We build unmanned aircraft to order, one customer at a time. A rural pharmacy group wants a medicine delivery quadcopter that lands at a patient's home and hands out pills, sachets and injector pens.

1. Carry 0.5 kg of medicine: at least 10 caplets (6.6 dia. x 12 mm), 12 sachets (60 x 75 x 3 mm) and 6 pens (18 dia. x 160 mm).
2. Give out one item at a time, of the kind prescribed. A patient mustn't get a second pen on one release.
3. Hover for 10 minutes fully loaded. Our chargers serve 22.2 V flight batteries.
4. Each rotor must be able to lift 28 N, and its mounting must bear it.
5. Weigh 5 kg without medicine.
6. Fit a van bay of 1,000 x 900 mm, 800 mm high, ready to fly.
7. If the patient must pull anything, 5 N should do in use, and it must survive 100 N while locked.
8. Work outdoors in light rain.
9. Refilling must be under lock and need no tools. Nothing may be dispensed while the rotors are armed.
10. The medicine part must come off with hand tools for cleaning, and must work with the flight battery unplugged. Surfaces that touch loose pills must be sealed with a food-safe finish.
11. The patient gets instructions on the machine itself and confirms with one control.
12. We expect 20 a year. Parts and outside work should stay under £3,500 each. Orders differ, so a damaged or changed part must be replaceable singly.

We have a lathe, a mill, a laser cutter, a small press brake, filament printers, a spray booth and assembly benches. Local suppliers offer moulding, casting, composites, powder and resin printing, joinery, tube bending, springs, gear cutting and circuit boards.

# The design

**What the flight and the patient ask**

1. *Weight and thrust.* The pieces add up to an estimated 5.9 kg, so take-off is at 6.4 kg, or 63 N. Four rotors of 28 N give 112 N, 1.8 times that.
2. *Hand loads.* A locked pen release must bear 100 N. In flight, each motor bends its arm's root by 28 N x 230 mm = 6.4 N m.

**Aircraft above, medicine below**

3. *The box is the landing foot.* The medicine sits in a box of 370 x 340 x 340 mm under the skids, and its flat floor meets the ground. Legs that reach the ground round the box would each be about 350 mm longer. In 14 x 1 aluminium tube that adds 0.15 kg, and they would stand in front of the refill door. Four M4 screws through the skid posts hold the box. The skids run on past its back wall and bend down to the ground as two rear feet, which keep a pull on the pen handle from tipping it. They add 0.13 kg, and stand clear of the doors.
4. *Two supplies.* A shared battery would need a connector between the halves, and the box would die with the flight battery unplugged. The box gets its own 11.1 V, 850 mAh pack, and no cable crosses.
5. *Rotor spacing.* The propellers are 381 mm across. Motors 330 mm from the centre, on arms at 38 degrees, stand 406 mm apart across the short side, with 25 mm between tips. At 300 mm they would be 369 mm apart and the discs would overlap.
6. *Hover.* The discs total 0.456 m², so the induced speed is √(63 / (2 x 1.225 x 0.456)) = 7.5 m/s. At an assumed 50 % overall efficiency that takes 63 x 7.5 / 0.5 = 945 W, or 43 A. Using 8 of the pack's 10 Ah gives 11.2 minutes. Propellers of 330 mm would give about 9.7, which is under the target.

**An airframe without tooling**

7. *Shells and arms.* At 20 a year, moulds or composite tools would eat the cost aim. Shells, arms and sockets are powder-printed PA12, which also allows closed hollow beams. The shell is 1.6 mm thick and the canopy 1.2 mm. The arms have walls of 2.2 mm and a closing floor of 1.6 mm. At 1.7 and 1.2 mm they would twist at an estimated 125 Hz, close above the rotors' 117 Hz at full speed.
8. *Arm roots.* Four M3 screws hold each arm, in rows 25 mm apart, so one takes about 6,440 / 25 / 2 = 130 N. A flanged ring in the shell joins the four bulkheads. The screws lean 15 degrees, so that a driver passes over the opposite bulkhead.
9. *Box.* Its walls cover 0.73 m². In 1.5 mm birch ply they weigh about 0.75 kg, in 1.5 mm nylon 1.1 kg, in 1 mm aluminium 2 kg. Laser-cut ply on a 6 mm spruce frame is lightest, and needs no tools. Two ply bearers, 20 mm deep, carry the posts' loads to the walls.

**Three ways to release one item**

10. *Pills.* A disc with a pocket per caplet must be filled pocket by pocket. A slide with one pocket takes a cartridge of twelve. It moves 10 mm, and a lower gate opens the drop shaft only when the pocket is over it. The solenoid pulls 5 N at the start, against 1 N from the return spring, which rises to 3.5 N as the solenoid's pull grows too.
11. *Sachets.* A vending spiral at 8 mm pitch needs 120 mm for fifteen sachets; a stack needs 45 mm. A belt pulls out the lowest sachet, and a foam pad on an adjustable gate holds back the next.
12. *Pens.* Pens roll down an S-shaped track to a grooved drum, which the patient turns with a handle. A second gearmotor would need gears and a driver of its own. The hand needs neither: the return spring takes up to 0.39 N m, which is 2.5 N at the 156 mm grip.
13. *One pen per release.* A brass bolt blocks the handle when unpowered. On the return stroke it drops into a second catch at 30 degrees, before the pen has left the drum, so the handle can't be pumped. A 100 N pull puts 100 x 156 / 37 = 420 N on the bolt. That is 7.5 MPa of shear over its 56 mm² section, and about 20 MPa of bending.

**Drive against demand**

| Axis | Needs | Has |
|---|---|---|
| Rotor, hover | about 0.33 N m (63 x 7.5 / 4 = 118 W, at an assumed 65 % and 88 turns a second) | 0.45 N m rated |
| Rotor, 28 N | about 0.6 N m (0.33 x 28 / 15.7) | 0.7 N m peak |
| Sachet belt, full stack | about 10 N (9.5 N spring, friction 0.5 on two faces) | about 21 N (0.25 N m x 2, less 10 %, at 21 mm) |
| Pill slide | 1 N at the start | 5 N |
| Pen bolt | 1 N at the start | 5 N, if nobody is tugging |

**Rain, locks and cleaning**

14. The battery hatch laps over a coaming, the belly has drains, and flaps and doors close the box. The refill and pill doors have cam locks. The pen handle's door has only a magnet, since the bolt guards the pens.
15. Prints that touch loose pills are to get food-safe lacquer, masked where they are glued.
16. A display, two lamps and one button face the patient. A radio in the box tells its controller when the rotors are armed.

**Wiring**

17. The flight pack feeds a power board through a 150 A plug. Full thrust draws about 100 A, against the pack's 120 A. Four 40 A controllers lie in the arms over vents. The compass is on a skid post, away from the heavy leads, and its cable runs up inside the leg.
18. In the box, leads from the battery and drives on the shelf pass it in grommets and rise through an eye on the sachet chute. Keyed plugs take them to one board.

**Making**

- Powder-printed PA12: airframe, pen housing and handle, sachet chute, pill cup, pulleys, two gears. Walls stay thin and powder needs a way out.
- Filament-printed PETG, in house: sachet plates, walls and base, pill slide and body, drum. Each has a flat face to print on, and bearing seats are reamed.
- Clear resin: the pill guard, so that the slide can be seen.
- Laser-cut: ply panels, aluminium motor plates, the foam pad.
- Turned: drive shaft, axles, sleeve, bolt. The separator's shaft is sawn, tumbled and ground. The pinion is steel, turned and hobbed, since its set screw needs a metal thread.
- Bent aluminium tube: legs and skids. Sawn spruce: frame.
- Coiled stainless wire: springs.
- Bought: motors, propellers, controllers, batteries, solenoids, gearmotor, belt, bearings, display, locks, hinges, fasteners.

**Assembly and service**

1. Build the pen and sachet dispensers on the bench. Screw the pen dispenser and the sachet rails to the shelf, slide the sachet dispenser in, and add the chute.
2. Glue the lower battens to the floor panel, and set the shelf and the pill dispenser on it.
3. Build the rest of the spruce frame, and glue on the walls with their controls and doors.
4. Build the aircraft: shell, belly, legs, arms, boards, canopy, battery.
5. Screw it to the box from above. Fit the propellers last.

The sachet dispenser slides out on a dovetail after one screw and one plug. One side plate comes off for a new belt. An arm must be unplugged and removed before the leg socket under it can be reached. With the box off, the rear feet keep the aircraft from standing level on the floor. It rests by its four posts on a bench, with the feet hanging past the edge.

**Check against the brief**

1. Medicine: met for capacity, with 12 caplets, 15 sachets and 7 pens. 0.5 kg is within the thrust.
2. One at a time: to be tested with real packs, above all the sachet gate.
3. Ten minutes: 11.2 worked out; to be tested. 22.2 V: met.
4. 28 N a rotor: to be tested. The arms' 2.2 mm walls and 1.6 mm floor are about 1.24 times as stiff in twist as 1.7 and 1.2 mm, which lifts the twisting frequency to an estimated 125 x √1.24 = 139 Hz. That lies between the rotors' 117 Hz at full speed and the 2 x 88 = 176 Hz at which the blades pass in a hover. Tapping a finished arm must confirm it. The hold of the root's inserts in PA12 against 130 N each isn't shown, and needs a pull test. Full speed takes 117 x 60 / 400 = 17.6 V before losses, so the pack's sag at 100 A has to be worked out.
5. 5 kg: missed, at an estimated 5.9 kg. The flight battery is 0.87 kg of it. Half the battery would still leave 5.5 kg, and would hover for under 7 minutes. The pharmacy group must tell us whether 5.9 kg will do.
6. Van bay: met, at 901 x 851 x 683 mm over the propeller discs and the rear feet. The discs alone take 787 mm of the depth; the feet make it 394 + 457 = 851 mm.
7. Pull in use: 2.5 N from the spring; with friction, to be tested. The pull that parts the two 6 x 3 mm magnets of the handle's door isn't shown either: it must be measured, and a gap set between them if it passes 5 N. 100 N on the locked handle: met against tipping, thanks to the rear feet. Without them a level pull of about 56 x 170 / 221 = 43 N would tip the aircraft when nearly empty, since the handle is so high. The feet stand 450 mm from the box's middle, or 280 mm past its back wall, and draw the centre of mass about 8 mm back, so it now takes 58 x 442 / 221 = 116 N. If the ground holds the aircraft by its feet alone, 50 N on each bends its tube by at most 50 x 360 mm = 18 N m, or 145 MPa, against a yield of about 240 MPa. How the glued tees bear this, how the feet sway in flight and how they take a landing on one of them are to be tested. The lock itself is to be tested.
8. Light rain: to be tested, once the open gaps round the doors (0.5 mm) and the display (0.3 mm) have seals, which aren't in the model yet.
9. Locked refilling without tools: met. Barring by radio: to be tested, since the box must also work when the flight battery is out and the aircraft is silent. The aircraft refuses to arm until the box confirms that it is barred and the pen handle is back. Only a disarmed signal lifts the bar, never silence, and the box remembers the last signal even while switched off.
10. Removal by four screws, own supply: met. Lacquer: open, since the model still gives the pill parts a plain plastic finish. One approved for food contact must be specified, and its wear on the slide tested.
11. Instructions and one button: met.
12. Cost: not costed; quotes for parts and outside work must be added up against the £3,500. Printing without moulds, the ply box and the hand-driven pen drum serve it. Single replacement: met for screwed and snapped parts; missed for the box's walls, frame and pen niche, the shelf, the panel carrier, the outlet tray, the pen cover, the pill cup, the legs and the skids, which are glued. Screws must replace the glue there, with a seal under the walls against rain, and whether the 6 mm battens hold them has to be tested. For the legs and skids, clamps have to be worked out, since without glue their tubes have 0.3 mm of play in the sockets and tees.

Two more weak spots: the flight pack must be lifted out before a hand reaches its plug, and the pill dispenser stands on a thin cup, with a first frequency estimated at 19 Hz. A plug mounted up at the hatch, and a brace from the pill bracket to the back wall, have to be worked out.

The model below still lacks the screws, seal and clamps that single replacement asks for. I won't release it for building until it has them all, the other changes, sums and quotes named above are in, and the pharmacy group has accepted its weight.

design.py (build123d, millimetres) builds the pieces and their assembly, and ends with product, the parts list, where each made piece names the folder of its shop programs. Its other words: bodies: what moves as one, the first standing still; joins: how the copies of a body hold; joints: a tree, each at 0 in the pose drawn; stops: copies that meet at the end of a range; loops: pins that close a linkage; couples: gears, screws, belts and cables; springs: their two ends; cables: drawn only; order: each copy with the way it comes from, and how far; show: about six seconds of the product at work; yearly: how many are made in a year; spec: the ratings, loads, sizes and flows of such a product; drives: what moves each axis; tools: tool points with their payload; balances: it walks, flies, swims or balances. Part 1 of 5:

FILE: design.py
"""Medicine delivery quadcopter: an aid box with pill, sachet and pen dispensers under the skids of its carrier."""

import math
from functools import cache

from build123d import *


# Fits and fasteners
PLAY, SNUG, LEAD, GRIP = 0.3, 0.15, 0.4, 0.08  # a side: printed slides, printed push fits; lead-in chamfer; interference in plywood
BOND = 0.06  # room for the adhesive in a round seat
M3_CLEAR, M4_CLEAR, PILOT, PILOT_DEPTH = 3.4, 4.5, 2.3, 8  # the pilot takes a 2.9 thread-forming screw
SMALL_CLEAR, SMALL_PILOT = 2.4, 1.7  # for a 2.2 thread-forming screw
M3_INSERT, M4_INSERT, TEE_NUT, BARB = 4, 5, 4.2, 0.6
MAGNET, MAGNET_SEAT = (6, 3), 6.2
CORNERS = ((1, 1), (-1, 1), (-1, -1), (1, -1))

# Fuselage, from the crease where its shells part
CREASE_Z, BELLY_Z, CROWN_Z = 574, -29, 69
BODY_ROWS = ((BELLY_Z, 176, 212, 28), (0, 206, 256, 36), (CROWN_Z, 192, 240, 32))  # z, width, length, corner radius
CHINE_R, CROWN_R, SHELL_WALL, CANOPY_WALL = 10, 28, 1.6, 1.2
SEAM_X, SEAM_Y, SEAM_Z, SEAM_WIDTH, SEAM_DEPTH = 62, 88, BELLY_Z + 2, 1.2, 0.4
ROOT_BLEND, ROOT_SLEEVE = 5, (1.3, 9)  # where an arm leaves the canopy; the sleeve: grown round the arm, out from the side
RING_TOP, RING_WALL, RING_FLANGE, BULKHEAD = 40, 1.6, 12, 4  # the frame that ties the arms together
CANOPY_SCREW, TRAY_SCREW, BELLY_SCREW = (48, 79), (39, 58), (38, 38)
COAMING, COAMING_R, COAMING_HEIGHT, CROWN_OPENING, HATCH_MAGNETS = (120, 172), 12, 3.3, ((57, 55), (41, 83)), (51, 64)  # the battery hatch in the crown
SEAT_Z, STACK_Z, TRAY_Z, TRAY_THICK = -25.5, -22, 7, 2
STACK_PITCH, STANDOFF, GROMMET = 30.5, 10, 6  # standard 30.5 square flight controller pattern
PCB, PCB_CORNER, PCB_HOLE, POWER_BOARD = 1.6, 3, 3.2, (100, 62)
ESC_SOCKET, ESC_PITCH, ESC_HOLE, ESC_REACH = (34, 21), 7.2, 2.7, 15  # standard XT60PW sockets on the power board
PACK_PADS, PACK_HOLE, SUPPLY_SOCKET, SWITCH_SOCKET = ((25.5, 6.5), (25.5, -6.5)), 4.4, (-44, 0), (-24, 6)  # plus and minus for 8 AWG leads
SUPPLY_SERIES, SWITCH_SERIES = "XH", "PH"  # two standard JST series, so that these leads can't be swapped
FLIGHT_PACK, PLUG_X = (66, 148, 44), 51  # twelve standard 21700 cells
PACK_LEAD, PACK_LOOP = (-48, 40), (25, 68)  # y and z where the pack's leads leave it; radius and lean of their slack loop
PLUG, CONTACT, SMALL_PLUG, SMALL_CONTACT = (26, 52, 13), (6.5, 8, 58), (10.2, 22, 5.2), (2.5, 3, 26)  # mated QS8 and XT30; contact: from the middle, across, long
GPS_Y, BELLY_HOLE_Y, DRAIN, DRAIN_AT, RADIO_RIB = -95, 32, 3, (20, 66), 2
ARMING_D, POWER_D, TAIL_SWITCH = 8, 12, (16, -12)  # both switches are in the tail, between the rotor discs
BELLY_STEP, BELLY_BOX, BELLY_WALL = (100, 8), (84, 30), 1.2  # width, depth

# Arms, along x from the middle of the fuselage
ARM_ANGLE, MOTOR_RADIUS = 38, 330
ARM_ROOT, ARM_ROOT_WIDTH, ARM_TAPER, ARM_WALL, ARM_EDGE, ARM_FLANGE = 100, 46, 0.08, 2.2, 7, 8
ARM_ROWS = ((ARM_ROOT, 41), (140, 37), (185, 31), (240, 27), (300, 25))  # x, height
ARM_BOLTS = [(y, z) for y in (-15, 15) for z in (7, 32)]
ARM_TILT, ARM_SEAT, ARM_SINK = 15, 5.3, 0.6  # the screws lean, so that a driver passes over the far bulkhead
ARM_PILOT, ARM_BORE, ARM_BORE_Z = 22, 19, 19.5
ARM_FLOOR, ARM_FLOORS = 1.6, ((107, 0), (138, 13), (205, 0), (275, 4.8), (291, None))  # x and height of each step of the floor that closes the beam against twist
POD_D, POD_BOTTOM, POD_TOP, POD_WALL, POD_PLATE, POD_HOLE, POD_COLLAR = 82, -1, 29, 1.7, 3, 37, 8
CAP_D, CAP_THICK, LAMP_D, CAP_RETURN = 42, 4, 24, 40
MOTOR_PLATE = (34, 1.5)
TROUGH_DEPTH, TROUGH_WALL, TROUGH_SCREW, VENT_X, VENT = (10, 3.5), 1.1, 112, 178, (56, 10)
ESC, ESC_X, ESC_Z = (52, 24, 9), 175, 1
MOTOR_D, MOTOR_PCD, MOTOR_LEADS, PROP_SEAT, PROP_HUB = 60, 25, 22, 52, 12  # standard four M3 on a 25 circle
PROP_D, PROP_PITCH, PROP_TURN = 381, 127, 25
BLADE_ROWS = ((10, 15, 7), (30, 26, 4.5), (60, 37, 3.6), (105, 35, 3), (150, 26, 2.2), (178, 17, 1.6), (PROP_D / 2, 7, 1))  # radius, chord, thickness

# Landing gear
TUBE_D, TUBE_WALL, LEG_RADIUS, LEG_BEND = 14, 1, 140, 54
SKID_X, SKID_Z, TEE_Y, LEG_SEAT = 166, 360, 110, 8
SKID_ENDS, SKID_CAP = (-146, 450), 5  # y of the front end and of the rear foot; the cap's height beyond the tube
SOCKET_XY, SOCKET_D, SOCKET_THICK, SOCKET_BACK, SOCKET_SCREW = (74, 78), 36, 8, 3, (13, 75)
LEG_PIN, LEG_PIN_HOLE, LEG_PIN_LOW, LEG_PIN_HIGH = 3, 3.8, 9, 14  # from the ends of the leg; the holes leave room for scatter, which the adhesive fills
POST_D, POST_PILOT, POST_SCREW, POST_FOOT, COMPASS_AT = 11, 6, (-12, -22), 6, (-18, 0, 2)  # the foot of a tee, on top of the box
LEG_SPLAY = math.degrees(math.atan2(TEE_Y - SOCKET_XY[1], SKID_X - SOCKET_XY[0]))
LEG_SIN, LEG_COS = math.sin(math.radians(LEG_BEND)), math.cos(math.radians(LEG_BEND))
LEG_TOP = (math.dist((SKID_X, TEE_Y), SOCKET_XY) + SOCKET_BACK - LEG_RADIUS * (1 - LEG_COS)) / LEG_SIN
LEG_FOOT = CREASE_Z + BELLY_Z - SOCKET_THICK - SKID_Z - LEG_SEAT - LEG_RADIUS * LEG_SIN - LEG_TOP * LEG_COS

# Box: painted birch ply on a spruce frame
BOX_W, BOX_D, BOX_H, SKIN = 370, 340, 340, 1.5
IN_X, IN_Y, IN_TOP = BOX_W / 2 - SKIN, BOX_D / 2 - SKIN, BOX_H - SKIN
BATTEN, KNOT, CRADLE, BACKING = 6, 8, 18, 9  # frame, corner blocks and backing blocks
BEARER_DEPTH, INSERT_SINK = 20, 3  # the bearers under the posts; from the top of a backing block to its insert
LONG_BATTEN, SHORT_BATTEN, DOOR_BATTEN = 2 * (IN_X - KNOT), 2 * (IN_Y - KNOT), 240
SHELF_Z, PLY, SHELF_END, SHELF_NECK, RIB_X, TENON, TENON_Y = 44, 3, 84, 58, (-135, 40), 20, (-110, -30, 70)
SLOT_Y, SLOT_W, SLOT_Z, TRAY_OUT = -57.5, 165, (7.7, 44), 30
HATCH_Y, HATCH_W, HATCH_Z = 112, 84, (11, 62)
DISPLAY, DISPLAY_Y, DISPLAY_Z, DISPLAY_HOLES = (150, 27), -45, 267, (80, 12)
INDICATOR_Y, INDICATOR_HOLE = (70, 111), 12  # standard 12 mm panel hole
BUTTON_Y, BUTTON_Z, BUTTON_HOLE, BUTTON_TRAVEL = 78, 187, 22, 3  # standard 22 mm panel hole
CARRIER, BOSS = 1.5, 6.5
CONTROL_BOARD, CONTROL_AT, CONTROL_HOLES, LINK_AT = (104, 70), (-36, 200), (48, 31), (42, 228)
CHUTE_WALL, CHUTE_SILL, CHUTE_RUN, CHUTE_SLOPE, CHUTE_HALF, CHUTE_FOOT = 1, 9, 121, 31, 86.2, (-110, (-75, 40))
CUP_HALF, CUP_DEPTH, CUP_TOP, CUP_RIB, CUP_FOOT = 44, 56, 78, 1.6, 3
FLAP_X, FLAP_THICK, FLAP_SWING, FLAP_PIN, SLOT_FLAP, HATCH_FLAP = -3, 1.4, 75, 2, (49, 22), (65.5, 53)  # pivot height, drop
DOOR_Y, DOOR_Z, DOOR_GAP, DOOR_SWING = (-153, 140), (43, 300), 0.5, 110
HINGE_Z, HINGE_OUT, HINGE_HOLES, LOCK_AT = (90, 256), 2.3, (10, 12), (-128, 173)
LOCK_HOLE, LOCK_FLATS, LOCK_IN = 16, 14, 25  # standard double-D hole of a 16 mm cam lock; from the door's edge
PILL_DOOR_X, PILL_DOOR_Z = (68, 172), (150, 280)  # in the back wall, beside the pill cartridge
NICHE_HINGE_Z, NICHE_CATCH, NICHE_PULL_Z = (80, 190), (47, 257), 200  # the door over the pen handle
FLAP_MAGNET = (-3.8, -44)  # from the pill flap's pivot
BOX_PACK, BOX_PACK_AT, SWITCH_AT, STRAP = (30, 62, 22), (-159, 18), (-160, 138), (16, 1.2)
NICHE_TOP, SENSOR_PITCH, LOOM_EYE, FOOT = 270, 12, (105, 42, 66), 7
PACK_PLUG_AT, MOTOR_PLUG_AT, GROMMET_HOLE = (-172, 84), (-94, -153), 10
LOOM_HOLE, PACK_LEADS_HOLE, MOTOR_LEADS_HOLE = (-152, 72), (-171, 115), (-125, -153)  # in the shelf
PLUG_PITCH, PLUG_ENTRY = {"PH": 2, "XH": 2.5, "VH": 3.96}, {"PH": 6, "XH": 7, "VH": 7}  # standard JST series; where a lead enters, above the board
SOCKETS = {"battery": (-37.5, -29, "VH"), "pill solenoid": (-26, -29, "VH"), "pen solenoid": (-16, -29, "VH"), "gearmotor": (-6, -29, "XH"),
           "home switch": (6, -29, "XH"), "sachet sensor": (19, -29, "XH"), "pill sensor": (32, -29, "XH"),
           "button": (-37, 29, "PH"), "amber lamp": (-28, 29, "PH"), "blue lamp": (-19, 29, "PH"), "radio": (-7, 29, "XH"), "display": (10, 29, "XH")}  # on the control board

# Open-frame solenoid, from its face along the plunger
COIL_LENGTH, COIL_STEEL, COIL_OPEN, COIL_SCREWS = 30, 25, 22, (-8, -22)
PLUNGER_D, PLUNGER_NECK, PLUNGER_PIN, CROSS_PIN = 8, 6, 20.5, 2.5

# Pill dispenser, x along the slide from its root, y toward its back
PILL_AT, PILL_STROKE, PILL_GAP = (150, 36, 105), 10, 14
FORK_LENGTH, FORK_HALF, FORK_HEIGHT, FORK_ROOT, PRONG_Z, HOOK = 112, 9, 32, 10.5, (7.5, 25), (5, 3.5)
PILL_AXIS_Z, PILL_BACK, PILL_END = 16.5, COIL_STEEL / 2, FORK_LENGTH - HOOK[0] - PILL_STROKE
MAGAZINE_X, MAGAZINE_TOP, CHANNEL_X, CHANNEL_BACK = 68, 67, (74, 91), 7.7
POCKET_X, POCKET, STACK_TOP = 85.5, (7.4, 13), 125  # for one caplet 6.6 x 12, and a stack of twelve
TUBE_OUT, TUBE_HEAD, CAP_LEG, CAP_CATCH = (10.4, 14.8), 17.4, (1.2, 6, 17), 14  # the cartridge, and its width above the channel; the cap's leg: thick, wide, long; down to its barb
FOLLOWER, FOLLOWER_TAB = 11, (2.4, 3, 6)  # its height; its tab: wide, from, to
DETENT_Z, DETENT, FINGER = 63, 0.8, 16  # the guard's detent: its height, its depth, the length of its finger
DROP_X, BRACKET, DROP_FOOT = POCKET_X - PILL_STROKE, 3.5, 16
PILL_HOLES, LUG_X, LUG_Z, LUG_Y = ((16, 37), (16, 12), (91, 12)), (33, 77), (16.5, 19.5), -14.5

# Sachet dispenser, x from its back toward the outlet
SACHET_AT = (-118, -82, SHELF_Z)
PLATE_LENGTH, PLATE_FOOT, PLATE_TOP, PLATE_IN, PLATE, RAKE = 180, 5, 144, 41, 3, 22
PLATE_OUT = PLATE_IN + PLATE
AXLE_Z, DRIVE_X, BELT_SPAN = 35, 21, 130
MODULE, PINION_TEETH, WHEEL_TEETH, GEAR_Y, GEAR_WIDTH, BACKLASH, STUB = 1, 20, 40, 49, 7, 0.2, 6
PINION_HUB, MOTOR_SHAFT, PINION_BORE, SET_SCREW_Z = (10, 4.5), 4, 7.5, -2
IDLER_X = DRIVE_X + MODULE * (PINION_TEETH + WHEEL_TEETH) / 2
PINION_X, FRONT_X, STRIP_Y = IDLER_X + MODULE * PINION_TEETH, DRIVE_X + BELT_SPAN, GEAR_Y + GEAR_WIDTH + 0.5
PULLEY_D, PULLEY_TEETH, PULLEY_HALF, BELT_WIDTH, BELT_THICK = 40.5, 26, 39, 50, 2  # standard T5 profile
BELT_TOP = AXLE_Z + PULLEY_D / 2 + BELT_THICK
SHAFT_D, SHAFT_FLAT, SHAFT_ENDS, CLIP_Y, CLIP_GROOVE = 5, 2, (-47, 55), 44.3, (4, 0.75)  # DIN 6799 groove
TANG, TANG_Y = 3, 45.5  # the two flats that drive the shaft: across, and where they begin
AXLE_BODY, AXLE_END, AXLE_THREAD, AXLE_WASHER = 6, 50.5, 8, (4.3, 9, 0.8)
FLANGED = (5, 10, 4, 11.6, 0.8)  # MF105 bearing: bore, outside, width, flange, flange width
FLANGED_SEAT, ROLLER_BEARING = FLANGED[2] - FLANGED[4] + 0.2, (7, 3)  # depth in the pulley; outside and width of a 683 bearing
SLIP = 0.03  # off a shaft that slides through its bearings
DRIVE_D = SHAFT_D - SLIP
GEARMOTOR_HOLES, SLEEVE, SLEEVE_CHAMFER = 8.5, (6, 4.2, STRIP_Y - PLATE_OUT), 0.3
ROLLER_X, ROLLER_D, ROLLER_HALF, ROLLER_LIFT, ROLLER_SHAFT = 114.5, 12, 40.5, 4, (3, 126)
ROLLER_Z = BELT_TOP + 2 + ROLLER_D / 2
BLOCK_OUT, BLOCK_Z, BLOCK_EARS, WINDOW_TOP = 18, (54.3, 98), ((11.5, 93), (-11.5, 64)), 93
PLATEN_X, PLATEN_Z, EAR_OUT, WALL = (38, 133), (51.5, 54), 50, 2.5
FRONT_WALL_X, BACK_WALL_X, LAP, GATE_SCREWS, GATE_GAP, GATE_THICK = 75, 9, 20, (66, 15), 2.2, 6
RETARD, GATE_NOSE = (8, 40, 3), 15  # the soft pad on the gate, which one sachet of 3 squeezes
LID_TONGUE, LID_GRIP = (24, 10, 2.5), (26, 22, 16)  # from the middle, wide, long; the finger hole
WALL_BARB = (38, 42)  # down from the top of a hopper wall
HOPPER_LID_Z, PRESS_Z, PRESS_X, PRESS_LIFT = 131, 58.3, 44, 46  # pressure plate
BASE_X, BASE_HALF, BASE_THICK, BASE_SCREW = (8, 177), 54, 7, (72, 13)
RAIL_SCREWS, RAIL_LATCH = [(x, y) for x in (62, 150) for y in (-58.5, 58.5)], (30, -51.5, 12.5)

# Pen dispenser, x along the pens, y from its back
PEN_AT = (-32, -6, SHELF_Z)
PEN_HALF, PEN_WEB, PEN_RIM, PEN_WALL, HOPPER_DEPTH, PEN_HEIGHT = 88, 2.4, 6, 1.3, 75, 185
PEN_IN = PEN_HALF - PEN_WEB
PIVOT, CHEEK_R, HANDLE_REST, HANDLE_SWING = (65, 47.5), 54, 56, 70
PEN_FRONT, PEN_LIP, PEN_SILL = PIVOT[0] + CHEEK_R, (12, 10), 6  # the lip: wide, high at the tray, high in front
HANDLE_LENGTH, HANDLE_HALF, HANDLE_ARM, HEEL, COVER_HALF = 156, 13.5, (60, 80), 4, 54
HANDLE_WALL, CHEEK_RECESS = 1.6, (50.5, 1)
DRUM_R, GROOVE, GROOVE_DEPTH, GROOVE_FLARE, THROAT_ANGLE, DRUM_END = 34, 19.6, 15, 25, 108, -35  # for a pen of 18
GROOVE_LEAD = 6  # the groove runs ahead of the handle, since the drum lags by the play of the hexagon
TRACK_START, TRACK_WIDTH, TRACK_TURN, TRACK_BENDS, TRACK_RUN = 46, 20.4, 60, (20, 16), 20  # the S down which seven pens roll in single file
HEX, HEX_HALF, JOURNAL, JOURNAL_PLAY, JOURNAL_END = 8, 80.8, 6, 0.06, 85.6
STOP_TRACK, LOCK_BOSS, STOP_WEB = (13, 29.5), (19, 5), 8.5  # the web: down from the cheek's boss above the handle
MAGNET_R, MAGNET_ANGLES = 33.5, (-10, 27)  # the first lies over the home switch at rest, the second once the handle is past its catch
CATCH_ANGLE, CATCH_DEPTH = 30, 3  # on its way up the handle is caught here, 13 degrees before the pen leaves the drum
RIDER, RIDER_THICK = ((25, HANDLE_HALF), (41, HANDLE_HALF), (40, 27), (26, 18.3)), 4  # keeps the bolt back while the handle is right down
BOLT_D, BOLT_AT, BOLT_STROKE, BOLT_GAP = 11, (37, -23.8), 7, 12.5  # along and across the handle
BOLT_LENGTH, BOLT_FLANGE, BOLT_POCKET, BOLT_BORE, BOLT_CHAMFER = 23.5, (14, 4.5), (10.6, 3.5), 7, 0.5  # the plunger floats in the bore
BOLT_HOLE, BOLT_PIN_HOLE = BOLT_D + 0.2, CROSS_PIN - 0.02  # both reamed
CHEEK_BOSSES = ((4.5, 5), (4.5, 90), (4.5, 168), (68.4, 176.5), (68.4, 107))
CHEEK_SCREWS, SHELF_SCREWS = (*CHEEK_BOSSES, (111, 4.2)), ((97, 15), (108, 15))
PEN_FEET, SILL_SCREWS = ((-60, -5), (60, -5)), ((-57, 113), (57, 113))  # a driver reaches the sill between cover and handle
LID_CATCH = (-PEN_HALF - 2, HOPPER_DEPTH / 2, 174)  # where the two magnets of the lid meet

# Springs: wire, outside diameter, active coils, free length, fitted length
PILL_SPRING, LOCK_SPRING = (0.6, 10, 5.5, 21, 17), (0.5, 10, 3.5, 17, 11.5)
ROLLER_SPRING, STACK_SPRING = (0.5, 6, 12, 31, WINDOW_TOP - ROLLER_Z - 5), (1, 17, 12, 80, HOPPER_LID_Z - PRESS_Z - 2)
TORSION_WIRE, TORSION_R, TORSION_TURNS, TORSION_PITCH, TORSION_LEGS, TORSION_PRELOAD, TORSION_X = 1.8, 11, 10.5, 2, (49, 31), 100, -36.5

X, Y, Z = Vector(1, 0, 0), Vector(0, 1, 0), Vector(0, 0, 1)
CUT, UPRIGHT = Mode.SUBTRACT, (Align.CENTER, Align.CENTER, Align.MIN)


# Features

def facing(at, way, across=None):
    """A place at a point, with its z along way."""
    return Location(Plane(origin=at, x_dir=across, z_dir=way))


def polar(r, angle, centre=(0, 0)):
    return centre[0] + r * math.cos(math.radians(angle)), centre[1] + r * math.sin(math.radians(angle))


def about(middle, width):
    return middle - width / 2, middle + width / 2


def block(xs, ys, zs, mode=Mode.ADD):
    """A box between two values on each axis."""
    with Locations((sum(xs) / 2, sum(ys) / 2, sum(zs) / 2)):
        Box(*(abs(b - a) for a, b in (xs, ys, zs)), mode=mode)


def rod(at, way, d, length, mode=Mode.ADD):
    with Locations(facing(at, way)):
        Cylinder(d / 2, length, align=UPRIGHT, mode=mode)


def bore(at, way, d, depth, lead=0.0):
    """A hole from a face, with a lead-in chamfer."""
    rod(at, way, d, depth, CUT)
    if lead:
        with Locations(facing(at, way)):
            Cone(d / 2 + lead, d / 2, lead, align=UPRIGHT, mode=CUT)


def prism(plane, corners, span, mode=Mode.ADD):
    """An outline on a plane, extruded between two offsets; a corner's third number rounds it."""
    with BuildSketch(plane.offset(min(span))) as outline:
        Polygon(*[c[:2] for c in corners], align=None)
        for c in corners:
            if len(c) > 2:
                fillet(outline.vertices().sort_by_distance((*c[:2], 0))[0], c[2])
    extrude(outline.sketch, abs(span[1] - span[0]), dir=plane.z_dir, mode=mode)


def window(plane, xs, ys, radius, span, mode=CUT):
    """A rounded rectangle on a plane, between two offsets."""
    prism(plane, [(xs[i], ys[j], radius) for i, j in ((0, 0), (1, 0), (1, 1), (0, 1))], span, mode)


def turned(profile, mode=Mode.ADD):
    """An outline of (radius, z), revolved about z."""
    with BuildSketch(Plane.XZ) as outline:
        Polygon(*profile, align=None)
    revolve(outline.sketch, Axis.Z, mode=mode)


def hexagon(flats, span, mode=Mode.ADD, turn=0):
    prism(Plane.XY, [polar(flats / math.sqrt(3), turn + 60 * k) for k in range(6)], span, mode)


def flatted(d, flats, span, mode=Mode.ADD):
    """A round along z with a flat at each of some values of x."""
    with BuildSketch(Plane.XY.offset(span[0])) as outline:
        Circle(d / 2)
        with Locations(*[(x + math.copysign(d / 2, x), 0) for x in flats]):
            Rectangle(d, d, mode=CUT)
    extrude(outline.sketch, span[1] - span[0], mode=mode)


# Aircraft

@cache
def fuselage(inset):
    """The body, or the room inside a wall of that thickness."""
    with BuildPart() as body:
        for z, *sizes in BODY_ROWS:
            share = inset / abs(z) if z else 0
            width, length, corner = (size + (widest - size) * share for size, widest in zip(sizes, BODY_ROWS[1][1:]))
            with BuildSketch(Plane.XY.offset(z * (1 - share))):
                RectangleRounded(width - 2 * inset, length - 2 * inset, corner - inset)
        loft(ruled=True)
        fillet(body.faces().sort_by(Axis.Z)[-1].edges(), CROWN_R - inset)
        fillet(body.faces().sort_by(Axis.Z)[0].edges(), CHINE_R - inset)
    return body.part


@cache
def seams():
    """The panel lines beside the body's corners, and the one round its belly."""
    with BuildPart() as lines:
        for side in (-1, 1):
            block(about(side * SEAM_X, SEAM_WIDTH), (-150, 150), (SEAM_Z, CROWN_Z + 2))
        for sx, sy in CORNERS:
            block((sx * SEAM_X, sx * 120), about(sy * SEAM_Y, SEAM_WIDTH), (BELLY_Z + 15, CROWN_Z + 2))
        block((-150, 150), (-150, 150), about(SEAM_Z, SEAM_WIDTH / 2))
        add(fuselage(SEAM_DEPTH), mode=CUT)
        with Locations(*ARM_TURNS):
            add(arm_body(ROOT_SLEEVE[0] + ROOT_BLEND, 0), mode=CUT)
    return lines.part


def heading(sx, sy, angle):
    """An angle from x, mirrored into the quadrant of a corner."""
    x, y = polar(1, angle)
    return math.degrees(math.atan2(sy * y, sx * x))


ARM_TURNS = [Rot(0, 0, heading(sx, sy, ARM_ANGLE)) for sx, sy in CORNERS]
SOCKET_SEATS = [Pos(sx * SOCKET_XY[0], sy * SOCKET_XY[1], BELLY_Z) * Rot(0, 0, heading(sx, sy, LEG_SPLAY)) for sx, sy in CORNERS]
SOCKET_HOLES = [polar(SOCKET_SCREW[0], side * SOCKET_SCREW[1]) for side in (-1, 1)]
MOTOR_HOLES = [polar(MOTOR_PCD / 2, 45 + 90 * k) for k in range(4)]
ARM_SCREWS = [Pos(ARM_ROOT, y, z) * Rot(0, ARM_TILT - 90, 0) for y, z in ARM_BOLTS]
TAIL_RAKE = math.atan2((BODY_ROWS[1][2] - BODY_ROWS[0][2]) / 2, -BELLY_Z)
TAIL_WALL = SHELL_WALL * math.cos(TAIL_RAKE)
ARMING_SEAT, POWER_SEAT = (facing((side * TAIL_SWITCH[0], BODY_ROWS[1][2] / 2 + TAIL_SWITCH[1] * math.tan(TAIL_RAKE), TAIL_SWITCH[1]), (0, math.cos(TAIL_RAKE), -math.sin(TAIL_RAKE)), X) for side in (1, -1))


def four(x, y):
    return [(sx * x, sy * y) for sx, sy in CORNERS]


def arm_width(x):
    return ARM_ROOT_WIDTH - ARM_TAPER * (x - ARM_ROOT)


def trough_depth(x):
    return TROUGH_DEPTH[0] + (TROUGH_DEPTH[1] - TROUGH_DEPTH[0]) * (x - ARM_ROOT) / (ARM_ROWS[-1][0] - ARM_ROOT)


@cache
def arm_body(grow, bottom):
    """An arm's sculpted beam, grown all round, above a level."""
    with BuildPart() as beam:
        for x, height in ARM_ROWS:
            with BuildSketch(Plane.YZ.offset(x)):
                with Locations((0, height / 2 - 10)):
                    RectangleRounded(arm_width(x) + 2 * grow, height + 20 + 2 * grow, ARM_EDGE + grow)
        loft()
        split(bisect_by=Plane.XY.offset(bottom), keep=Keep.TOP)
    return beam.part


@cache
def trough_body(grow, start, top):
    """The dark underside of an arm, grown all round."""
    with BuildPart() as trough:
        for x in (start, ARM_ROWS[-1][0]):
            half, depth = arm_width(x) / 2 + grow, trough_depth(x) + grow
            with BuildSketch(Plane.YZ.offset(x)):
                Polygon((-half, top), (-half, -depth / 3), (depth / 2 - half, -depth), (half - depth / 2, -depth), (half, -depth / 3), (half, top), align=None)
        loft(ruled=True)
    return trough.part


def arm_ring():
    """Four bulkheads, and the flanged walls that carry the arms' bending from one to the next."""
    corners = [tuple((turn * Pos(ARM_ROOT, side * ARM_ROOT_WIDTH / 2)).position)[:2] for turn in ARM_TURNS for side in (-1, 1)]
    with BuildPart() as ring:
        with BuildSketch(Plane.XY.offset(BELLY_Z)):
            Polygon(*corners, align=None)
            offset(amount=-RING_WALL, kind=Kind.INTERSECTION, mode=CUT)
        extrude(amount=RING_TOP - BELLY_Z)
        with Locations(*ARM_TURNS):
            block((ARM_ROOT - BULKHEAD, ARM_ROOT), about(0, ARM_ROOT_WIDTH), (BELLY_Z, RING_TOP))
        window(Plane.YZ, (-34, 34), (-10, 31), 12, (-100, 100))
        window(Plane.XZ, (-40, 40), (-18, 30), 12, (-100, 100))
        (side_x, side_y), (end_x, end_y), flange = *corners[:2], (RING_TOP - RING_WALL, RING_TOP)
        for side in (-1, 1):
            prism(Plane.XY, [(side * x, y) for x, y in ((side_x, side_y), (side_x - RING_FLANGE, side_y - 6), (side_x - RING_FLANGE, 6 - side_y), (side_x, -side_y))], flange)
            prism(Plane.XY, [(x, side * y) for x, y in ((end_x, end_y), (end_x - 10, end_y + RING_FLANGE), (10 - end_x, end_y + RING_FLANGE), (-end_x, end_y))], flange)
        block((-4, 4), (-100, 100), (BELLY_Z, BELLY_Z + 6), CUT)  # rain runs through to the drains
        block((-100, 100), (-4, 4), (BELLY_Z, BELLY_Z + 14), CUT)
        add(fuselage(SHELL_WALL / 2), mode=Mode.INTERSECT)
    return ring.part


def make_lower_shell():
    _, width, length, corner = BODY_ROWS[1]
    with BuildPart() as shell:
        add(fuselage(0))
        block((-150, 150), (-150, 150), (0, 100), CUT)
        add(seams(), mode=CUT)
        with Locations(*SOCKET_SEATS):
            rod((0, 0, 0), Z, SOCKET_D, 15)
        add(fuselage(SHELL_WALL), mode=CUT)
        with BuildSketch(Plane.XY.offset(-1.5)):  # the lip that locates the canopy
            for inset, mode in ((CANOPY_WALL + PLAY + 0.3, Mode.ADD), (CANOPY_WALL + PLAY + 1.6, CUT)):
                RectangleRounded(width - 2 * inset, length - 2 * inset, corner - inset, mode=mode)
        extrude(amount=4.5)
        with Locations(*ARM_TURNS):
            block((ARM_ROOT, 160), about(0, ARM_ROOT_WIDTH + 1), (0, 5), CUT)
            add(trough_body(0.5, ARM_ROOT, 1), mode=CUT)
        add(arm_ring())
        with Locations(*ARM_TURNS):
            bore((ARM_ROOT, 0, ARM_BORE_Z), -X, ARM_PILOT + 2 * SNUG, BULKHEAD, LEAD)
            window_z = about(-11, 14)
            block((ARM_ROOT - BULKHEAD, ARM_ROOT), (-13, 13), window_z, CUT)
            with Locations(*ARM_SCREWS):
                rod((0, 0, ARM_SEAT), -Z, 8, BULKHEAD)
                bore((0, 0, ARM_SEAT), -Z, M3_CLEAR, ARM_SEAT + 1)
        with Locations(*SOCKET_SEATS):
            for x, y in SOCKET_HOLES:
                rod((x, y, 1), Z, 7.5, SEAT_Z - BELLY_Z - 1)
                bore((x, y, 0), Z, M3_CLEAR, SEAT_Z - BELLY_Z)
            bore((0, 0, 0), Z, 10 + 2 * SNUG, 4, LEAD)
        for points, top, d, hole, depth in ((four(*BELLY_SCREW), SEAT_Z, 8, M3_CLEAR, 4), (four(*TRAY_SCREW), TRAY_Z, 6.5, PILOT, PILOT_DEPTH + 1), (four(STACK_PITCH / 2, STACK_PITCH / 2), STACK_Z, 8, M3_INSERT, 5.5)):
            with Locations(*points):
                rod((0, 0, BELLY_Z + 1), Z, d, top - BELLY_Z - 1)
                bore((0, 0, top), -Z, hole, depth)
        with Locations(*four(*CANOPY_SCREW)):
            rod((0, 0, RING_TOP), -Z, 8, 9)
            bore((0, 0, RING_TOP), -Z, M3_INSERT, 7.5)
        wall = -CANOPY_SCREW[1]
        block((-14, 14), (GPS_Y - 14, wall), (RING_TOP - 2, RING_TOP))  # shelf for the satellite receiver
        prism(Plane.YZ, [(wall, RING_TOP - 1), (GPS_Y - 8, RING_TOP - 1), (wall, 31)], (-0.8, 0.8))
        rod((0, BELLY_HOLE_Y, BELLY_Z + 1), Z, 16.5, 4)  # a collar keeps rain out of the belly module
        bore((0, BELLY_HOLE_Y, BELLY_Z), Z, 14, 5)
        for side in (-1, 1):
            bore((side * DRAIN_AT[0], DRAIN_AT[1], BELLY_Z), Z, DRAIN, SHELL_WALL)
        for seat, d in ((ARMING_SEAT, ARMING_D), (POWER_SEAT, POWER_D)):
            with Locations(seat):
                bore((0, 0, 1), -Z, d + PLAY, 3)
    return shell.part


def make_canopy():
    (grow, out), side = ROOT_SLEEVE, BODY_ROWS[1][1] / 2
    with BuildPart() as canopy:
        add(fuselage(0))
        block((-150, 150), (-150, 150), (-50, 0), CUT)
        with Locations(*ARM_TURNS):
            add(arm_body(grow, 0))
        fillet(canopy.edges(Select.NEW).filter_by(lambda edge: edge.center().Z > 1), ROOT_BLEND)
        block(about(0, 2 * (side + out)), (-150, 150), (0, CROWN_Z), Mode.INTERSECT)
        add(seams(), mode=CUT)
        add(fuselage(CANOPY_WALL), mode=CUT)
        with Locations(*ARM_TURNS):
            add(arm_body(0.4, -2), mode=CUT)
        for inset, mode in ((0, Mode.ADD), (CANOPY_WALL, CUT)):  # the coaming that keeps rain out of the hatch
            window(Plane.XY, *(about(0, size - 2 * inset) for size in COAMING), COAMING_R - inset, (CROWN_Z - 0.6 * (not inset), CROWN_Z + COAMING_HEIGHT), mode)
        for x, y in CROWN_OPENING:
            window(Plane.XY, (-x, x), (-y, y), 4, (CROWN_Z - 2, CROWN_Z))
        with Locations(*four(*CANOPY_SCREW)):  # screw wells
            rod((0, 0, RING_TOP), Z, 9.6, CROWN_Z - RING_TOP - 0.6)
            bore((0, 0, CROWN_Z), -Z, 7.2, CROWN_Z - RING_TOP - 2)
            bore((0, 0, RING_TOP), Z, M3_CLEAR, 2)
        with Locations(*four(*HATCH_MAGNETS)):
            rod((0, 0, CROWN_Z), -Z, 9, MAGNET[1] + 1)
            bore((0, 0, CROWN_Z), -Z, MAGNET_SEAT, MAGNET[1])
    return canopy.part


def make_battery_hatch():
    """Lies over the coaming on four pairs of magnets, and lifts off by the tab at its tail."""
    top = COAMING_HEIGHT + 0.2
    with BuildPart() as hatch:
        for grow, span, mode in ((PLAY + CANOPY_WALL, (0.5, top + CANOPY_WALL), Mode.ADD), (PLAY, (0, top), CUT)):
            window(Plane.XY, *(about(0, size + 2 * grow) for size in COAMING), COAMING_R + grow, span, mode)
        window(Plane.XY, (-14, 14), (COAMING[1] / 2 + PLAY, COAMING[1] / 2 + 12), 2, (top - 1, top + CANOPY_WALL), Mode.ADD)
        window(Plane.XY, about(0, COAMING[0] - 2 * COAMING_R), (COAMING[1] / 2 + PLAY, COAMING[1] / 2 + 4), 1, (0.5, top + CANOPY_WALL), Mode.ADD)
        for y in (-30, 30):
            block((-52, 52), about(y, 1), (0.5, top))
        with Locations(*four(*HATCH_MAGNETS)):
            rod((0, 0, 0.2), Z, 9, top)
            bore((0, 0, 0), Z, MAGNET_SEAT, MAGNET[1])
    return hatch.part


def pod_body(inset, plate):
    with BuildPart() as pod:
        rod((MOTOR_RADIUS, 0, POD_BOTTOM + inset), Z, POD_D - 2 * inset, POD_TOP - POD_BOTTOM - inset - plate)
        fillet(pod.edges().filter_by(GeomType.CIRCLE), ARM_EDGE - inset)
    return pod.part


def make_arm():
    with BuildPart() as arm:
        add(arm_body(0, 0))
        add(arm_body(-ARM_WALL, -2) - Pos(ARM_ROOT, 0, 0) * Solid.make_box(ARM_FLANGE, 60, 60, Plane(origin=(0, -30, -10))), mode=CUT)
        for (near, z), (far, next_z) in zip(ARM_FLOORS, ARM_FLOORS[1:]):
            prism(Plane.XY, [(x, side * (arm_width(x) - ARM_WALL) / 2) for x, side in ((near, -1), (far, -1), (far, 1), (near, 1))], (z, z + ARM_FLOOR))
            if next_z is not None:
                block((far, far + ARM_FLOOR), about(0, arm_width(far) - ARM_WALL), (0, max(z, next_z) + ARM_FLOOR))
        for x, _ in ARM_FLOORS[1:3]:  # the speed controller's leads and plug pass these
            window(Plane.YZ, (-10, 10), (2.2, 12), 2, (x, x + ARM_FLOOR))
        add(pod_body(0, 0))
        add(pod_body(POD_WALL, POD_PLATE), mode=CUT)
        window(Plane.YZ, (-9.5, 9.5), (7, 20), 4, about(MOTOR_RADIUS - POD_D / 2, 10))  # way for the leads
        block(about(MOTOR_RADIUS - POD_D / 2, 14), (-8.5, 8.5), (2.5, 4.7), CUT)  # slot for the trough's tongue
        rod((ARM_ROOT, 0, ARM_BORE_Z), -X, ARM_PILOT, 3)
        chamfer(arm.faces().sort_by(Axis.X)[0].edges(), LEAD)
        bore((ARM_ROOT - 3, 0, ARM_BORE_Z), X, ARM_BORE, ARM_FLANGE + 3)
        with Locations(*ARM_SCREWS):
            bore((0, 0, ARM_SINK), -Z, M3_INSERT, ARM_FLANGE + 2)
        block((ARM_ROOT + ARM_FLANGE, TROUGH_SCREW + 4), (-4, 4), (0, 8))
        bore((TROUGH_SCREW, 0, 0), Z, PILOT, 8)
        with Locations((MOTOR_RADIUS, 0, 0)):
            rod((0, 0, POD_BOTTOM + 1), Z, POD_HOLE + 3, POD_COLLAR - 1)
            bore((0, 0, POD_BOTTOM), Z, POD_HOLE, POD_COLLAR, LEAD)
            with PolarLocations(0, 4, 45):  # ribs under the motor
                block((18, POD_D / 2 - 2.5), (-0.8, 0.8), (POD_TOP - 9, POD_TOP - POD_PLATE + 0.5))
            for x, y, d in [(0, 0, 11), (-MOTOR_LEADS, 0, 11)] + [(*hole, M3_CLEAR) for hole in MOTOR_HOLES]:
                bore((x, y, POD_TOP), -Z, d, POD_PLATE)
    return arm.part


def make_arm_insert():
    pod_wall = MOTOR_RADIUS - POD_D / 2
    with BuildPart() as insert:
        add(trough_body(0, ARM_ROOT + 0.5, 0))
        add(trough_body(-TROUGH_WALL, ARM_ROOT + 2, 1), mode=CUT)
        rod((TROUGH_SCREW, 0, 0), -Z, 9.5, trough_depth(TROUGH_SCREW) - 0.7)
        bore((TROUGH_SCREW, 0, -2.5), -Z, 6.5, 10)
        bore((TROUGH_SCREW, 0, 0), -Z, M3_CLEAR, 3)
        for x, top, thick in ((126, -PLAY, 1.3), (ESC_X - 23, ESC_Z, 4), (ESC_X + 23, ESC_Z, 4), (230, -PLAY, 1.3), (265, -PLAY, 1.3)):  # ribs and the controller's pads
            half, depth = arm_width(x + thick) / 2 - ARM_WALL - PLAY, trough_depth(x + thick) - 0.6
            prism(Plane.YZ, [(-half, top), (-half, -depth / 2), (depth / 2 - half, -depth), (half - depth / 2, -depth), (half, -depth / 2), (half, top)], about(x, thick))
        with BuildSketch(Plane.XY.offset(-12)):
            with Locations((VENT_X, 0)):
                SlotOverall(*VENT)
        extrude(amount=11, mode=CUT)
        rod((MOTOR_RADIUS, 0, -10), Z, POD_D + 2 * PLAY, 20, CUT)
        block((pod_wall - 5, pod_wall - 2), (-8, 8), (-3, 4))  # the tongue that rests in the pod
        block((pod_wall - 5, pod_wall + 5), (-8, 8), (2.6, 4.2))
    return insert.part


def make_motor_plate():
    """Spreads the clamp of the motor's screws over the nylon."""
    with BuildPart() as plate:
        rod((0, 0, 0), Z, *MOTOR_PLATE)
        drilled([(0, 0)], 11)
        drilled(MOTOR_HOLES, M3_CLEAR)
    return plate.part


def make_pod_cap():
    """Its barbs slope both ways, so that a blade in the notch prises it off."""
    neck, seat, tip = POD_HOLE / 2 - SNUG, LAMP_D / 2 + 0.2, POD_HOLE / 2 + BARB
    root, crest = (POD_COLLAR + out / math.tan(math.radians(CAP_RETURN)) for out in (-SNUG, BARB))
    with BuildPart() as cap:
        turned([(seat, -CAP_THICK + 1), (LAMP_D / 2 + 1, -CAP_THICK), (CAP_D / 2 - 1.5, -CAP_THICK), (CAP_D / 2, -CAP_THICK + 1.5), (CAP_D / 2, 0),
                (neck, 0), (neck, root), (tip, crest), (tip, crest + 0.3), (neck - 0.2, crest + 2), (neck - 1, crest + 2), (neck - 1, 0),
                (LAMP_D / 2 + 1.5, 0), (LAMP_D / 2 + 1.5, 4), (seat, 4)])
        for k in range(3):  # three snap fingers
            prism(Plane.XY, [polar(r, 120 * k + a) for r, a in ((15, 14), (25, 14), (25, 45), (25, 75), (25, 106), (15, 106), (15, 75), (15, 45))], (0, POD_COLLAR + 3), CUT)
        block((neck + PLAY, CAP_D / 2), (-3.5, 3.5), (-1.2, 0), CUT)  # the notch
    return cap.part


def make_belly_module():
    (step, rise), (width, depth) = BELLY_STEP, BELLY_BOX
    with BuildPart() as belly:
        for inset, mode in ((0, Mode.ADD), (BELLY_WALL, CUT)):
            window(Plane.XY, about(0, step - 2 * inset), about(0, step - 2 * inset), 9 - inset, (inset - rise, 0), mode)
            for z, size in ((0, width), (7 - depth, width), (inset - depth, width - 7)):
                with BuildSketch(Plane.XY.offset(z)):
                    RectangleRounded(size - 2 * inset, size - 2 * inset, 4 - inset)
            loft(ruled=True, mode=mode)
        with BuildSketch(Plane.XY.offset(7 - depth)):  # the line round its foot
            Rectangle(step, step)
            RectangleRounded(width - 2 * SEAM_DEPTH, width - 2 * SEAM_DEPTH, 4 - SEAM_DEPTH, mode=CUT)
        extrude(amount=SEAM_WIDTH, mode=CUT)
        with Locations(*four(*BELLY_SCREW)):
            rod((0, 0, 0), -Z, 7, 12)
            bore((0, 0, 0), -Z, PILOT, PILOT_DEPTH)
        floor = BELLY_WALL - depth
        for y in (-16, 4):  # the radios stand clear of the floor, which drains to the rear
            block((-28, 26), about(y, 3), (floor, floor + RADIO_RIB))
        for side in (-1, 1):
            block(about(side * DRAIN_AT[0], DRAIN), (width / 2 - 6, width / 2), (floor, floor + 1.5), CUT)
    return belly.part


def make_battery_tray():
    """Carries the flight battery and its plug."""
    width, length, _ = FLIGHT_PACK
    with BuildPart() as tray:
        window(Plane.XY, about(0, 2 * TRAY_SCREW[0] + 8), about(0, length + 4), 5, (0, TRAY_THICK), Mode.ADD)
        for side in (-1, 1):
            block((-20, 20), (side * (length / 2 + PLAY), side * (length / 2 + 2)), (0, 10))
            window(Plane.XY, (-25, 25), (side * 13, side * 52), 8, (0, TRAY_THICK))
            block((side * width / 2, side * (width / 2 + 2.5)), about(0, STRAP[0] + 2), (0, TRAY_THICK), CUT)
        fixed_half = (-PLUG[1] / 2, -1)
        block(about(PLUG_X, PLUG[0] + 3.4), fixed_half, (0, TRAY_THICK + PLUG[2] + 1.7))
        block(about(PLUG_X, PLUG[0] + 2 * SNUG), fixed_half, (TRAY_THICK, TRAY_THICK + PLUG[2] + SNUG), CUT)
        with Locations(*four(*TRAY_SCREW)):
            bore((0, 0, 0), Z, M3_CLEAR, TRAY_THICK)
    return tray.part


def make_power_board():
    """Switches the battery, and feeds the four speed controllers and the flight controller."""
    with BuildPart() as board:
        with BuildSketch():
            RectangleRounded(*POWER_BOARD, PCB_CORNER)
            with GridLocations(STACK_PITCH, STACK_PITCH, 2, 2):
                Circle(PCB_HOLE / 2, mode=CUT)
            for points, d in ((PACK_PADS, PACK_HOLE), ([(x, y + side * ESC_PITCH / 2) for x, y in four(*ESC_SOCKET) for side in (-1, 1)], ESC_HOLE)):
                with Locations(*points):
                    Circle(d / 2, mode=CUT)
        extrude(amount=PCB)
    return board.part


def make_leg():
    with BuildPart() as leg:
        with BuildLine(Plane.XZ):
            foot = Line((0, 0), (0, LEG_FOOT))
            bow = JernArc(foot @ 1, foot % 1, LEG_RADIUS, LEG_BEND)
            top = Line(bow @ 1, bow @ 1 + (bow % 1) * LEG_TOP)
        with BuildSketch():
            Circle(TUBE_D / 2)
            Circle(TUBE_D / 2 - TUBE_WALL, mode=CUT)
        sweep()
        tip = top @ (1 - LEG_PIN_HIGH / LEG_TOP)
        for x, z in ((0, LEG_PIN_LOW), (tip.X, tip.Z)):
            bore((x, -TUBE_D, z), Y, LEG_PIN_HOLE, 2 * TUBE_D)
    return leg.part


LEG_WAY, LEG_END = Vector(LEG_SIN, 0, -LEG_COS), Vector(-SOCKET_BACK, 0, -SOCKET_THICK)
TEE_PIN_AT, TEE_PIN_WAY = Z * (LEG_SEAT + LEG_PIN_LOW), Vector(*polar(1, LEG_SPLAY + 90))
TEE_DUCT, TEE_DUCT_WAY = Vector(-3.5, 0, LEG_SEAT), Vector(4, 0, 3).normalized()


def make_leg_socket():
    with BuildPart() as socket:
        rod((0, 0, 0), -Z, SOCKET_D, SOCKET_THICK)
        fillet(socket.faces().sort_by(Axis.Z)[0].edges(), 3)
        rod(LEG_END, LEG_WAY, 20.5, 22)
        chamfer(socket.faces().filter_by(GeomType.PLANE).sort_by(Axis((0, 0, 0), LEG_WAY))[-1].edges(), 1.5)
        block((-20, 20), (-20, 20), (0, 5), CUT)
        turned([(0, 0), (5, 0), (5, 1.4), (5 - LEAD, 1.8), (0, 1.8)])
        bore(LEG_END + LEG_WAY * 22, -LEG_WAY, TUBE_D + 0.3, 22, LEAD)
        bore(LEG_END + LEG_WAY * LEG_PIN_HIGH - Y * 12, Y, LEG_PIN + PLAY, 24)
        for x, y in SOCKET_HOLES:
            bore((x, y, 0), -Z, M3_INSERT, 6)
        bore((-2, 0, 2), -Z, 4, SOCKET_THICK + 4)  # way for the compass's lead
    return socket.part

def make_right_tee():
    """Joins a leg to its skid, and carries the box by the foot of its post."""
    sole = BOX_H - SKID_Z
    with BuildPart() as tee:
        rod((0, -13, 0), Y, 19.5, 26)
        chamfer(tee.edges().filter_by(GeomType.CIRCLE), 1.2)
        turned([(0, sole), (POST_D / 2, sole), (POST_D / 2, -4), (10.25, 2), (10.25, 24.5), (9, 26), (0, 26)])
        with BuildSketch(Plane.XY.offset(sole)):  # the foot, with its pilot and the compass's pad
            SlotCenterPoint((POST_SCREW[0] / 2, POST_SCREW[1] / 2), POST_SCREW, POST_D - 0.4)
        extrude(amount=POST_FOOT)
        window(Plane.XY, (COMPASS_AT[0] - 6, 0), (-5, 5), 2, (sole, sole + COMPASS_AT[2]), Mode.ADD)
        turned([(0, sole), (POST_PILOT / 2, sole), (POST_PILOT / 2, sole - 0.9), (POST_PILOT / 2 - LEAD, sole - 0.9 - LEAD), (0, sole - 0.9 - LEAD)])
        bore((*POST_SCREW, sole), Z, M4_CLEAR, POST_FOOT)
        for side in (-1, 1):
            bore((0, side * 13, 0), -Y * side, TUBE_D + 0.3, 13, LEAD)
        bore((0, 0, 26), -Z, TUBE_D + 0.3, 26 - LEG_SEAT, LEAD)
        bore((0, 0, LEG_SEAT), -Z, TUBE_D - 2, 5)
        bore(TEE_PIN_AT - TEE_PIN_WAY * 12, TEE_PIN_WAY, LEG_PIN + PLAY, 24)
        bore(TEE_DUCT, -TEE_DUCT_WAY, 2.6, 10)  # lets a lead or rain out of the leg
    return tee.part


def make_left_tee():
    with BuildPart() as tee:
        add(make_right_tee())
        mirror(about=Plane.XZ, mode=Mode.REPLACE)
    return tee.part


def make_skid():
    """Runs on behind the box and bends down to the ground, so that a pull on the pen handle doesn't tip the aircraft."""
    with BuildPart() as skid:
        with BuildLine(Plane.XZ):
            rail = Line((0, 0), (0, SKID_ENDS[1] - SKID_ENDS[0] - LEG_RADIUS))
            bow = JernArc(rail @ 1, rail % 1, LEG_RADIUS, 90)
            Line(bow @ 1, bow @ 1 + (bow % 1) * (SKID_Z - LEG_RADIUS - SKID_CAP))
        with BuildSketch():
            Circle(TUBE_D / 2)
            Circle(TUBE_D / 2 - TUBE_WALL, mode=CUT)
        sweep()
    return skid.part


def make_skid_cap():
    plug = TUBE_D / 2 - TUBE_WALL - 0.1
    with BuildPart() as cap:
        turned([(0, SKID_CAP), (0, -8), (plug - LEAD, -8), (plug, LEAD - 8), (plug, 0), (TUBE_D / 2, 0), (TUBE_D / 2, SKID_CAP)])
        fillet(cap.faces().sort_by(Axis.Z)[-1].edges(), 3.5)
        bore((0, 0, -8), Z, 8, 9)
    return cap.part


# Box

def sheet(xs, ys, thick=SKIN):
    block(xs, ys, (0, thick))


def cutout(xs, ys):
    block(xs, ys, (0, PLY), CUT)


def drilled(points, d):
    for x, y in points:
        bore((x, y, 0), Z, d, PLY)


HINGE_Y = DOOR_Y[1] - DOOR_GAP / 2
NICHE_X = [PEN_AT[0] + side * (PEN_HALF - SKIN / 2) for side in (-1, 1)]
NICHE_BACK = PEN_AT[1] + HOPPER_DEPTH + 0.5
NICHE_EAVE = SHELF_Z + PEN_HEIGHT - SKIN
NICHE_PITCH = math.degrees(math.atan2(NICHE_TOP - NICHE_EAVE, IN_Y - NICHE_BACK))
NICHE_TENON_Y = (130, 150)
NICHE_DOOR_X, NICHE_DOOR_Z = about(PEN_AT[0], 2 * PEN_HALF), (SHELF_Z, NICHE_TOP - 2)
BACK_HINGES = [(NICHE_DOOR_X[0] + DOOR_GAP / 2, z, -X) for z in NICHE_HINGE_Z] + [(sum(PILL_DOOR_X) / 2, PILL_DOOR_Z[0] + DOOR_GAP / 2, -Y)]  # and the side of the fixed leaf
PILL_LOCK_AT = (sum(PILL_DOOR_X) / 2, PILL_DOOR_Z[1] - LOCK_IN)
POST_SCREWS = four(SKID_X + POST_SCREW[0], TEE_Y + POST_SCREW[1])


def make_front_panel():
    with BuildPart() as panel:
        sheet(about(0, BOX_W), (0, BOX_H))
    return panel.part


def leaf_holes(hinges, side):
    """For the fixed leaves (1) or the doors' leaves (-1) of hinges on the back wall."""
    drilled([tuple(Vector(x, z) + fixed * side * HINGE_HOLES[0] + fixed.cross(Z) * end * HINGE_HOLES[1])[:2] for x, z, fixed in hinges for end in (-1, 1)], M3_CLEAR)


def door_leaf(xs, ys):
    window(Plane.XY, (xs[0] + DOOR_GAP, xs[1] - DOOR_GAP), (ys[0] + DOOR_GAP, ys[1] - DOOR_GAP), 4, (0, SKIN), Mode.ADD)


def lock_hole(centre, turn):
    """Its flats keep the barrel from turning."""
    with BuildSketch() as outline:
        with Locations(centre):
            Circle(LOCK_HOLE / 2 + 0.1)
            Rectangle(20, LOCK_FLATS + 0.2, rotation=turn, mode=Mode.INTERSECT)
    extrude(outline.sketch, SKIN, mode=CUT)


def make_back_panel():
    with BuildPart() as panel:
        sheet(about(0, BOX_W), (0, BOX_H))
        for xs, zs in ((NICHE_DOOR_X, NICHE_DOOR_Z), (PILL_DOOR_X, PILL_DOOR_Z)):  # ways to the pen handle and the pill cartridge
            window(Plane.XY, xs, zs, 4, (0, SKIN))
        leaf_holes(BACK_HINGES, 1)
    return panel.part


def make_niche_door():
    """Keeps the weather off the pen handle and its tray."""
    with BuildPart() as door:
        door_leaf(NICHE_DOOR_X, NICHE_DOOR_Z)
        leaf_holes(BACK_HINGES[:2], -1)
        drilled([(NICHE_CATCH[0], NICHE_PULL_Z)], 6.2)
    return door.part


def make_niche_rail():
    """Stiffens the free edge of the niche's door, and holds its magnet."""
    with BuildPart() as rail:
        sheet(about(NICHE_CATCH[0], 13), (NICHE_DOOR_Z[0] + 6, NICHE_CATCH[1] + 7), PLY)
        drilled([NICHE_CATCH, (NICHE_CATCH[0], NICHE_PULL_Z)], MAGNET_SEAT)
    return rail.part


def make_door_knob():
    """Its peg locates the rail on the door."""
    with BuildPart() as knob:
        turned([(0, -SKIN - PLY), (3 - LEAD, -SKIN - PLY), (3, LEAD - SKIN - PLY), (3, 0), (5, 0), (4, 4), (7, 7), (7, 9), (0, 9)])
    return knob.part


def make_niche_catch():
    """Holds the fixed magnet on the side of the niche."""
    wall = NICHE_X[1] - SKIN / 2 - NICHE_CATCH[0]
    with BuildPart() as catch:
        prism(Plane.XZ, [(-4.5, 0), (wall, 0), (wall, 9), (-4.5, 4.5)], (-4.5, 4.5))
        bore((0, 0, 0), Z, MAGNET_SEAT, MAGNET[1])
    return catch.part


def make_pill_door():
    """Locked; for changing the pill cartridge, and for the plugs of the control board."""
    with BuildPart() as door:
        door_leaf(PILL_DOOR_X, PILL_DOOR_Z)
        leaf_holes(BACK_HINGES[2:], -1)
        lock_hole(PILL_LOCK_AT, 90)
    return door.part


def make_pill_door_stop():
    """The pill door shuts on it, and the lock's cam behind it."""
    with BuildPart() as stop:
        sheet(about(PILL_LOCK_AT[0], 80), (PILL_DOOR_Z[1] - 6, PILL_DOOR_Z[1] + 9), PLY)
    return stop.part


def make_control_panel():
    with BuildPart() as panel:
        sheet(about(0, 2 * IN_Y), (0, BOX_H))
        cutout(about(SLOT_Y, SLOT_W), SLOT_Z)
        cutout(about(HATCH_Y, HATCH_W), HATCH_Z)
        cutout(about(DISPLAY_Y, DISPLAY[0] + 2 * PLAY), about(DISPLAY_Z, DISPLAY[1] + 2 * PLAY))
        drilled([(y, DISPLAY_Z) for y in INDICATOR_Y], INDICATOR_HOLE + 0.2)
        drilled([(BUTTON_Y, BUTTON_Z)], BUTTON_HOLE + 0.3)
    return panel.part


def make_door_panel():
    """The wall that frames the refill door."""
    with BuildPart() as panel:
        sheet(about(0, 2 * IN_Y), (0, BOX_H))
        window(Plane.XY, DOOR_Y, DOOR_Z, 4, (0, SKIN))
        drilled([(HINGE_Y + HINGE_HOLES[0], z + side * HINGE_HOLES[1]) for z in HINGE_Z for side in (-1, 1)], M3_CLEAR)
    return panel.part
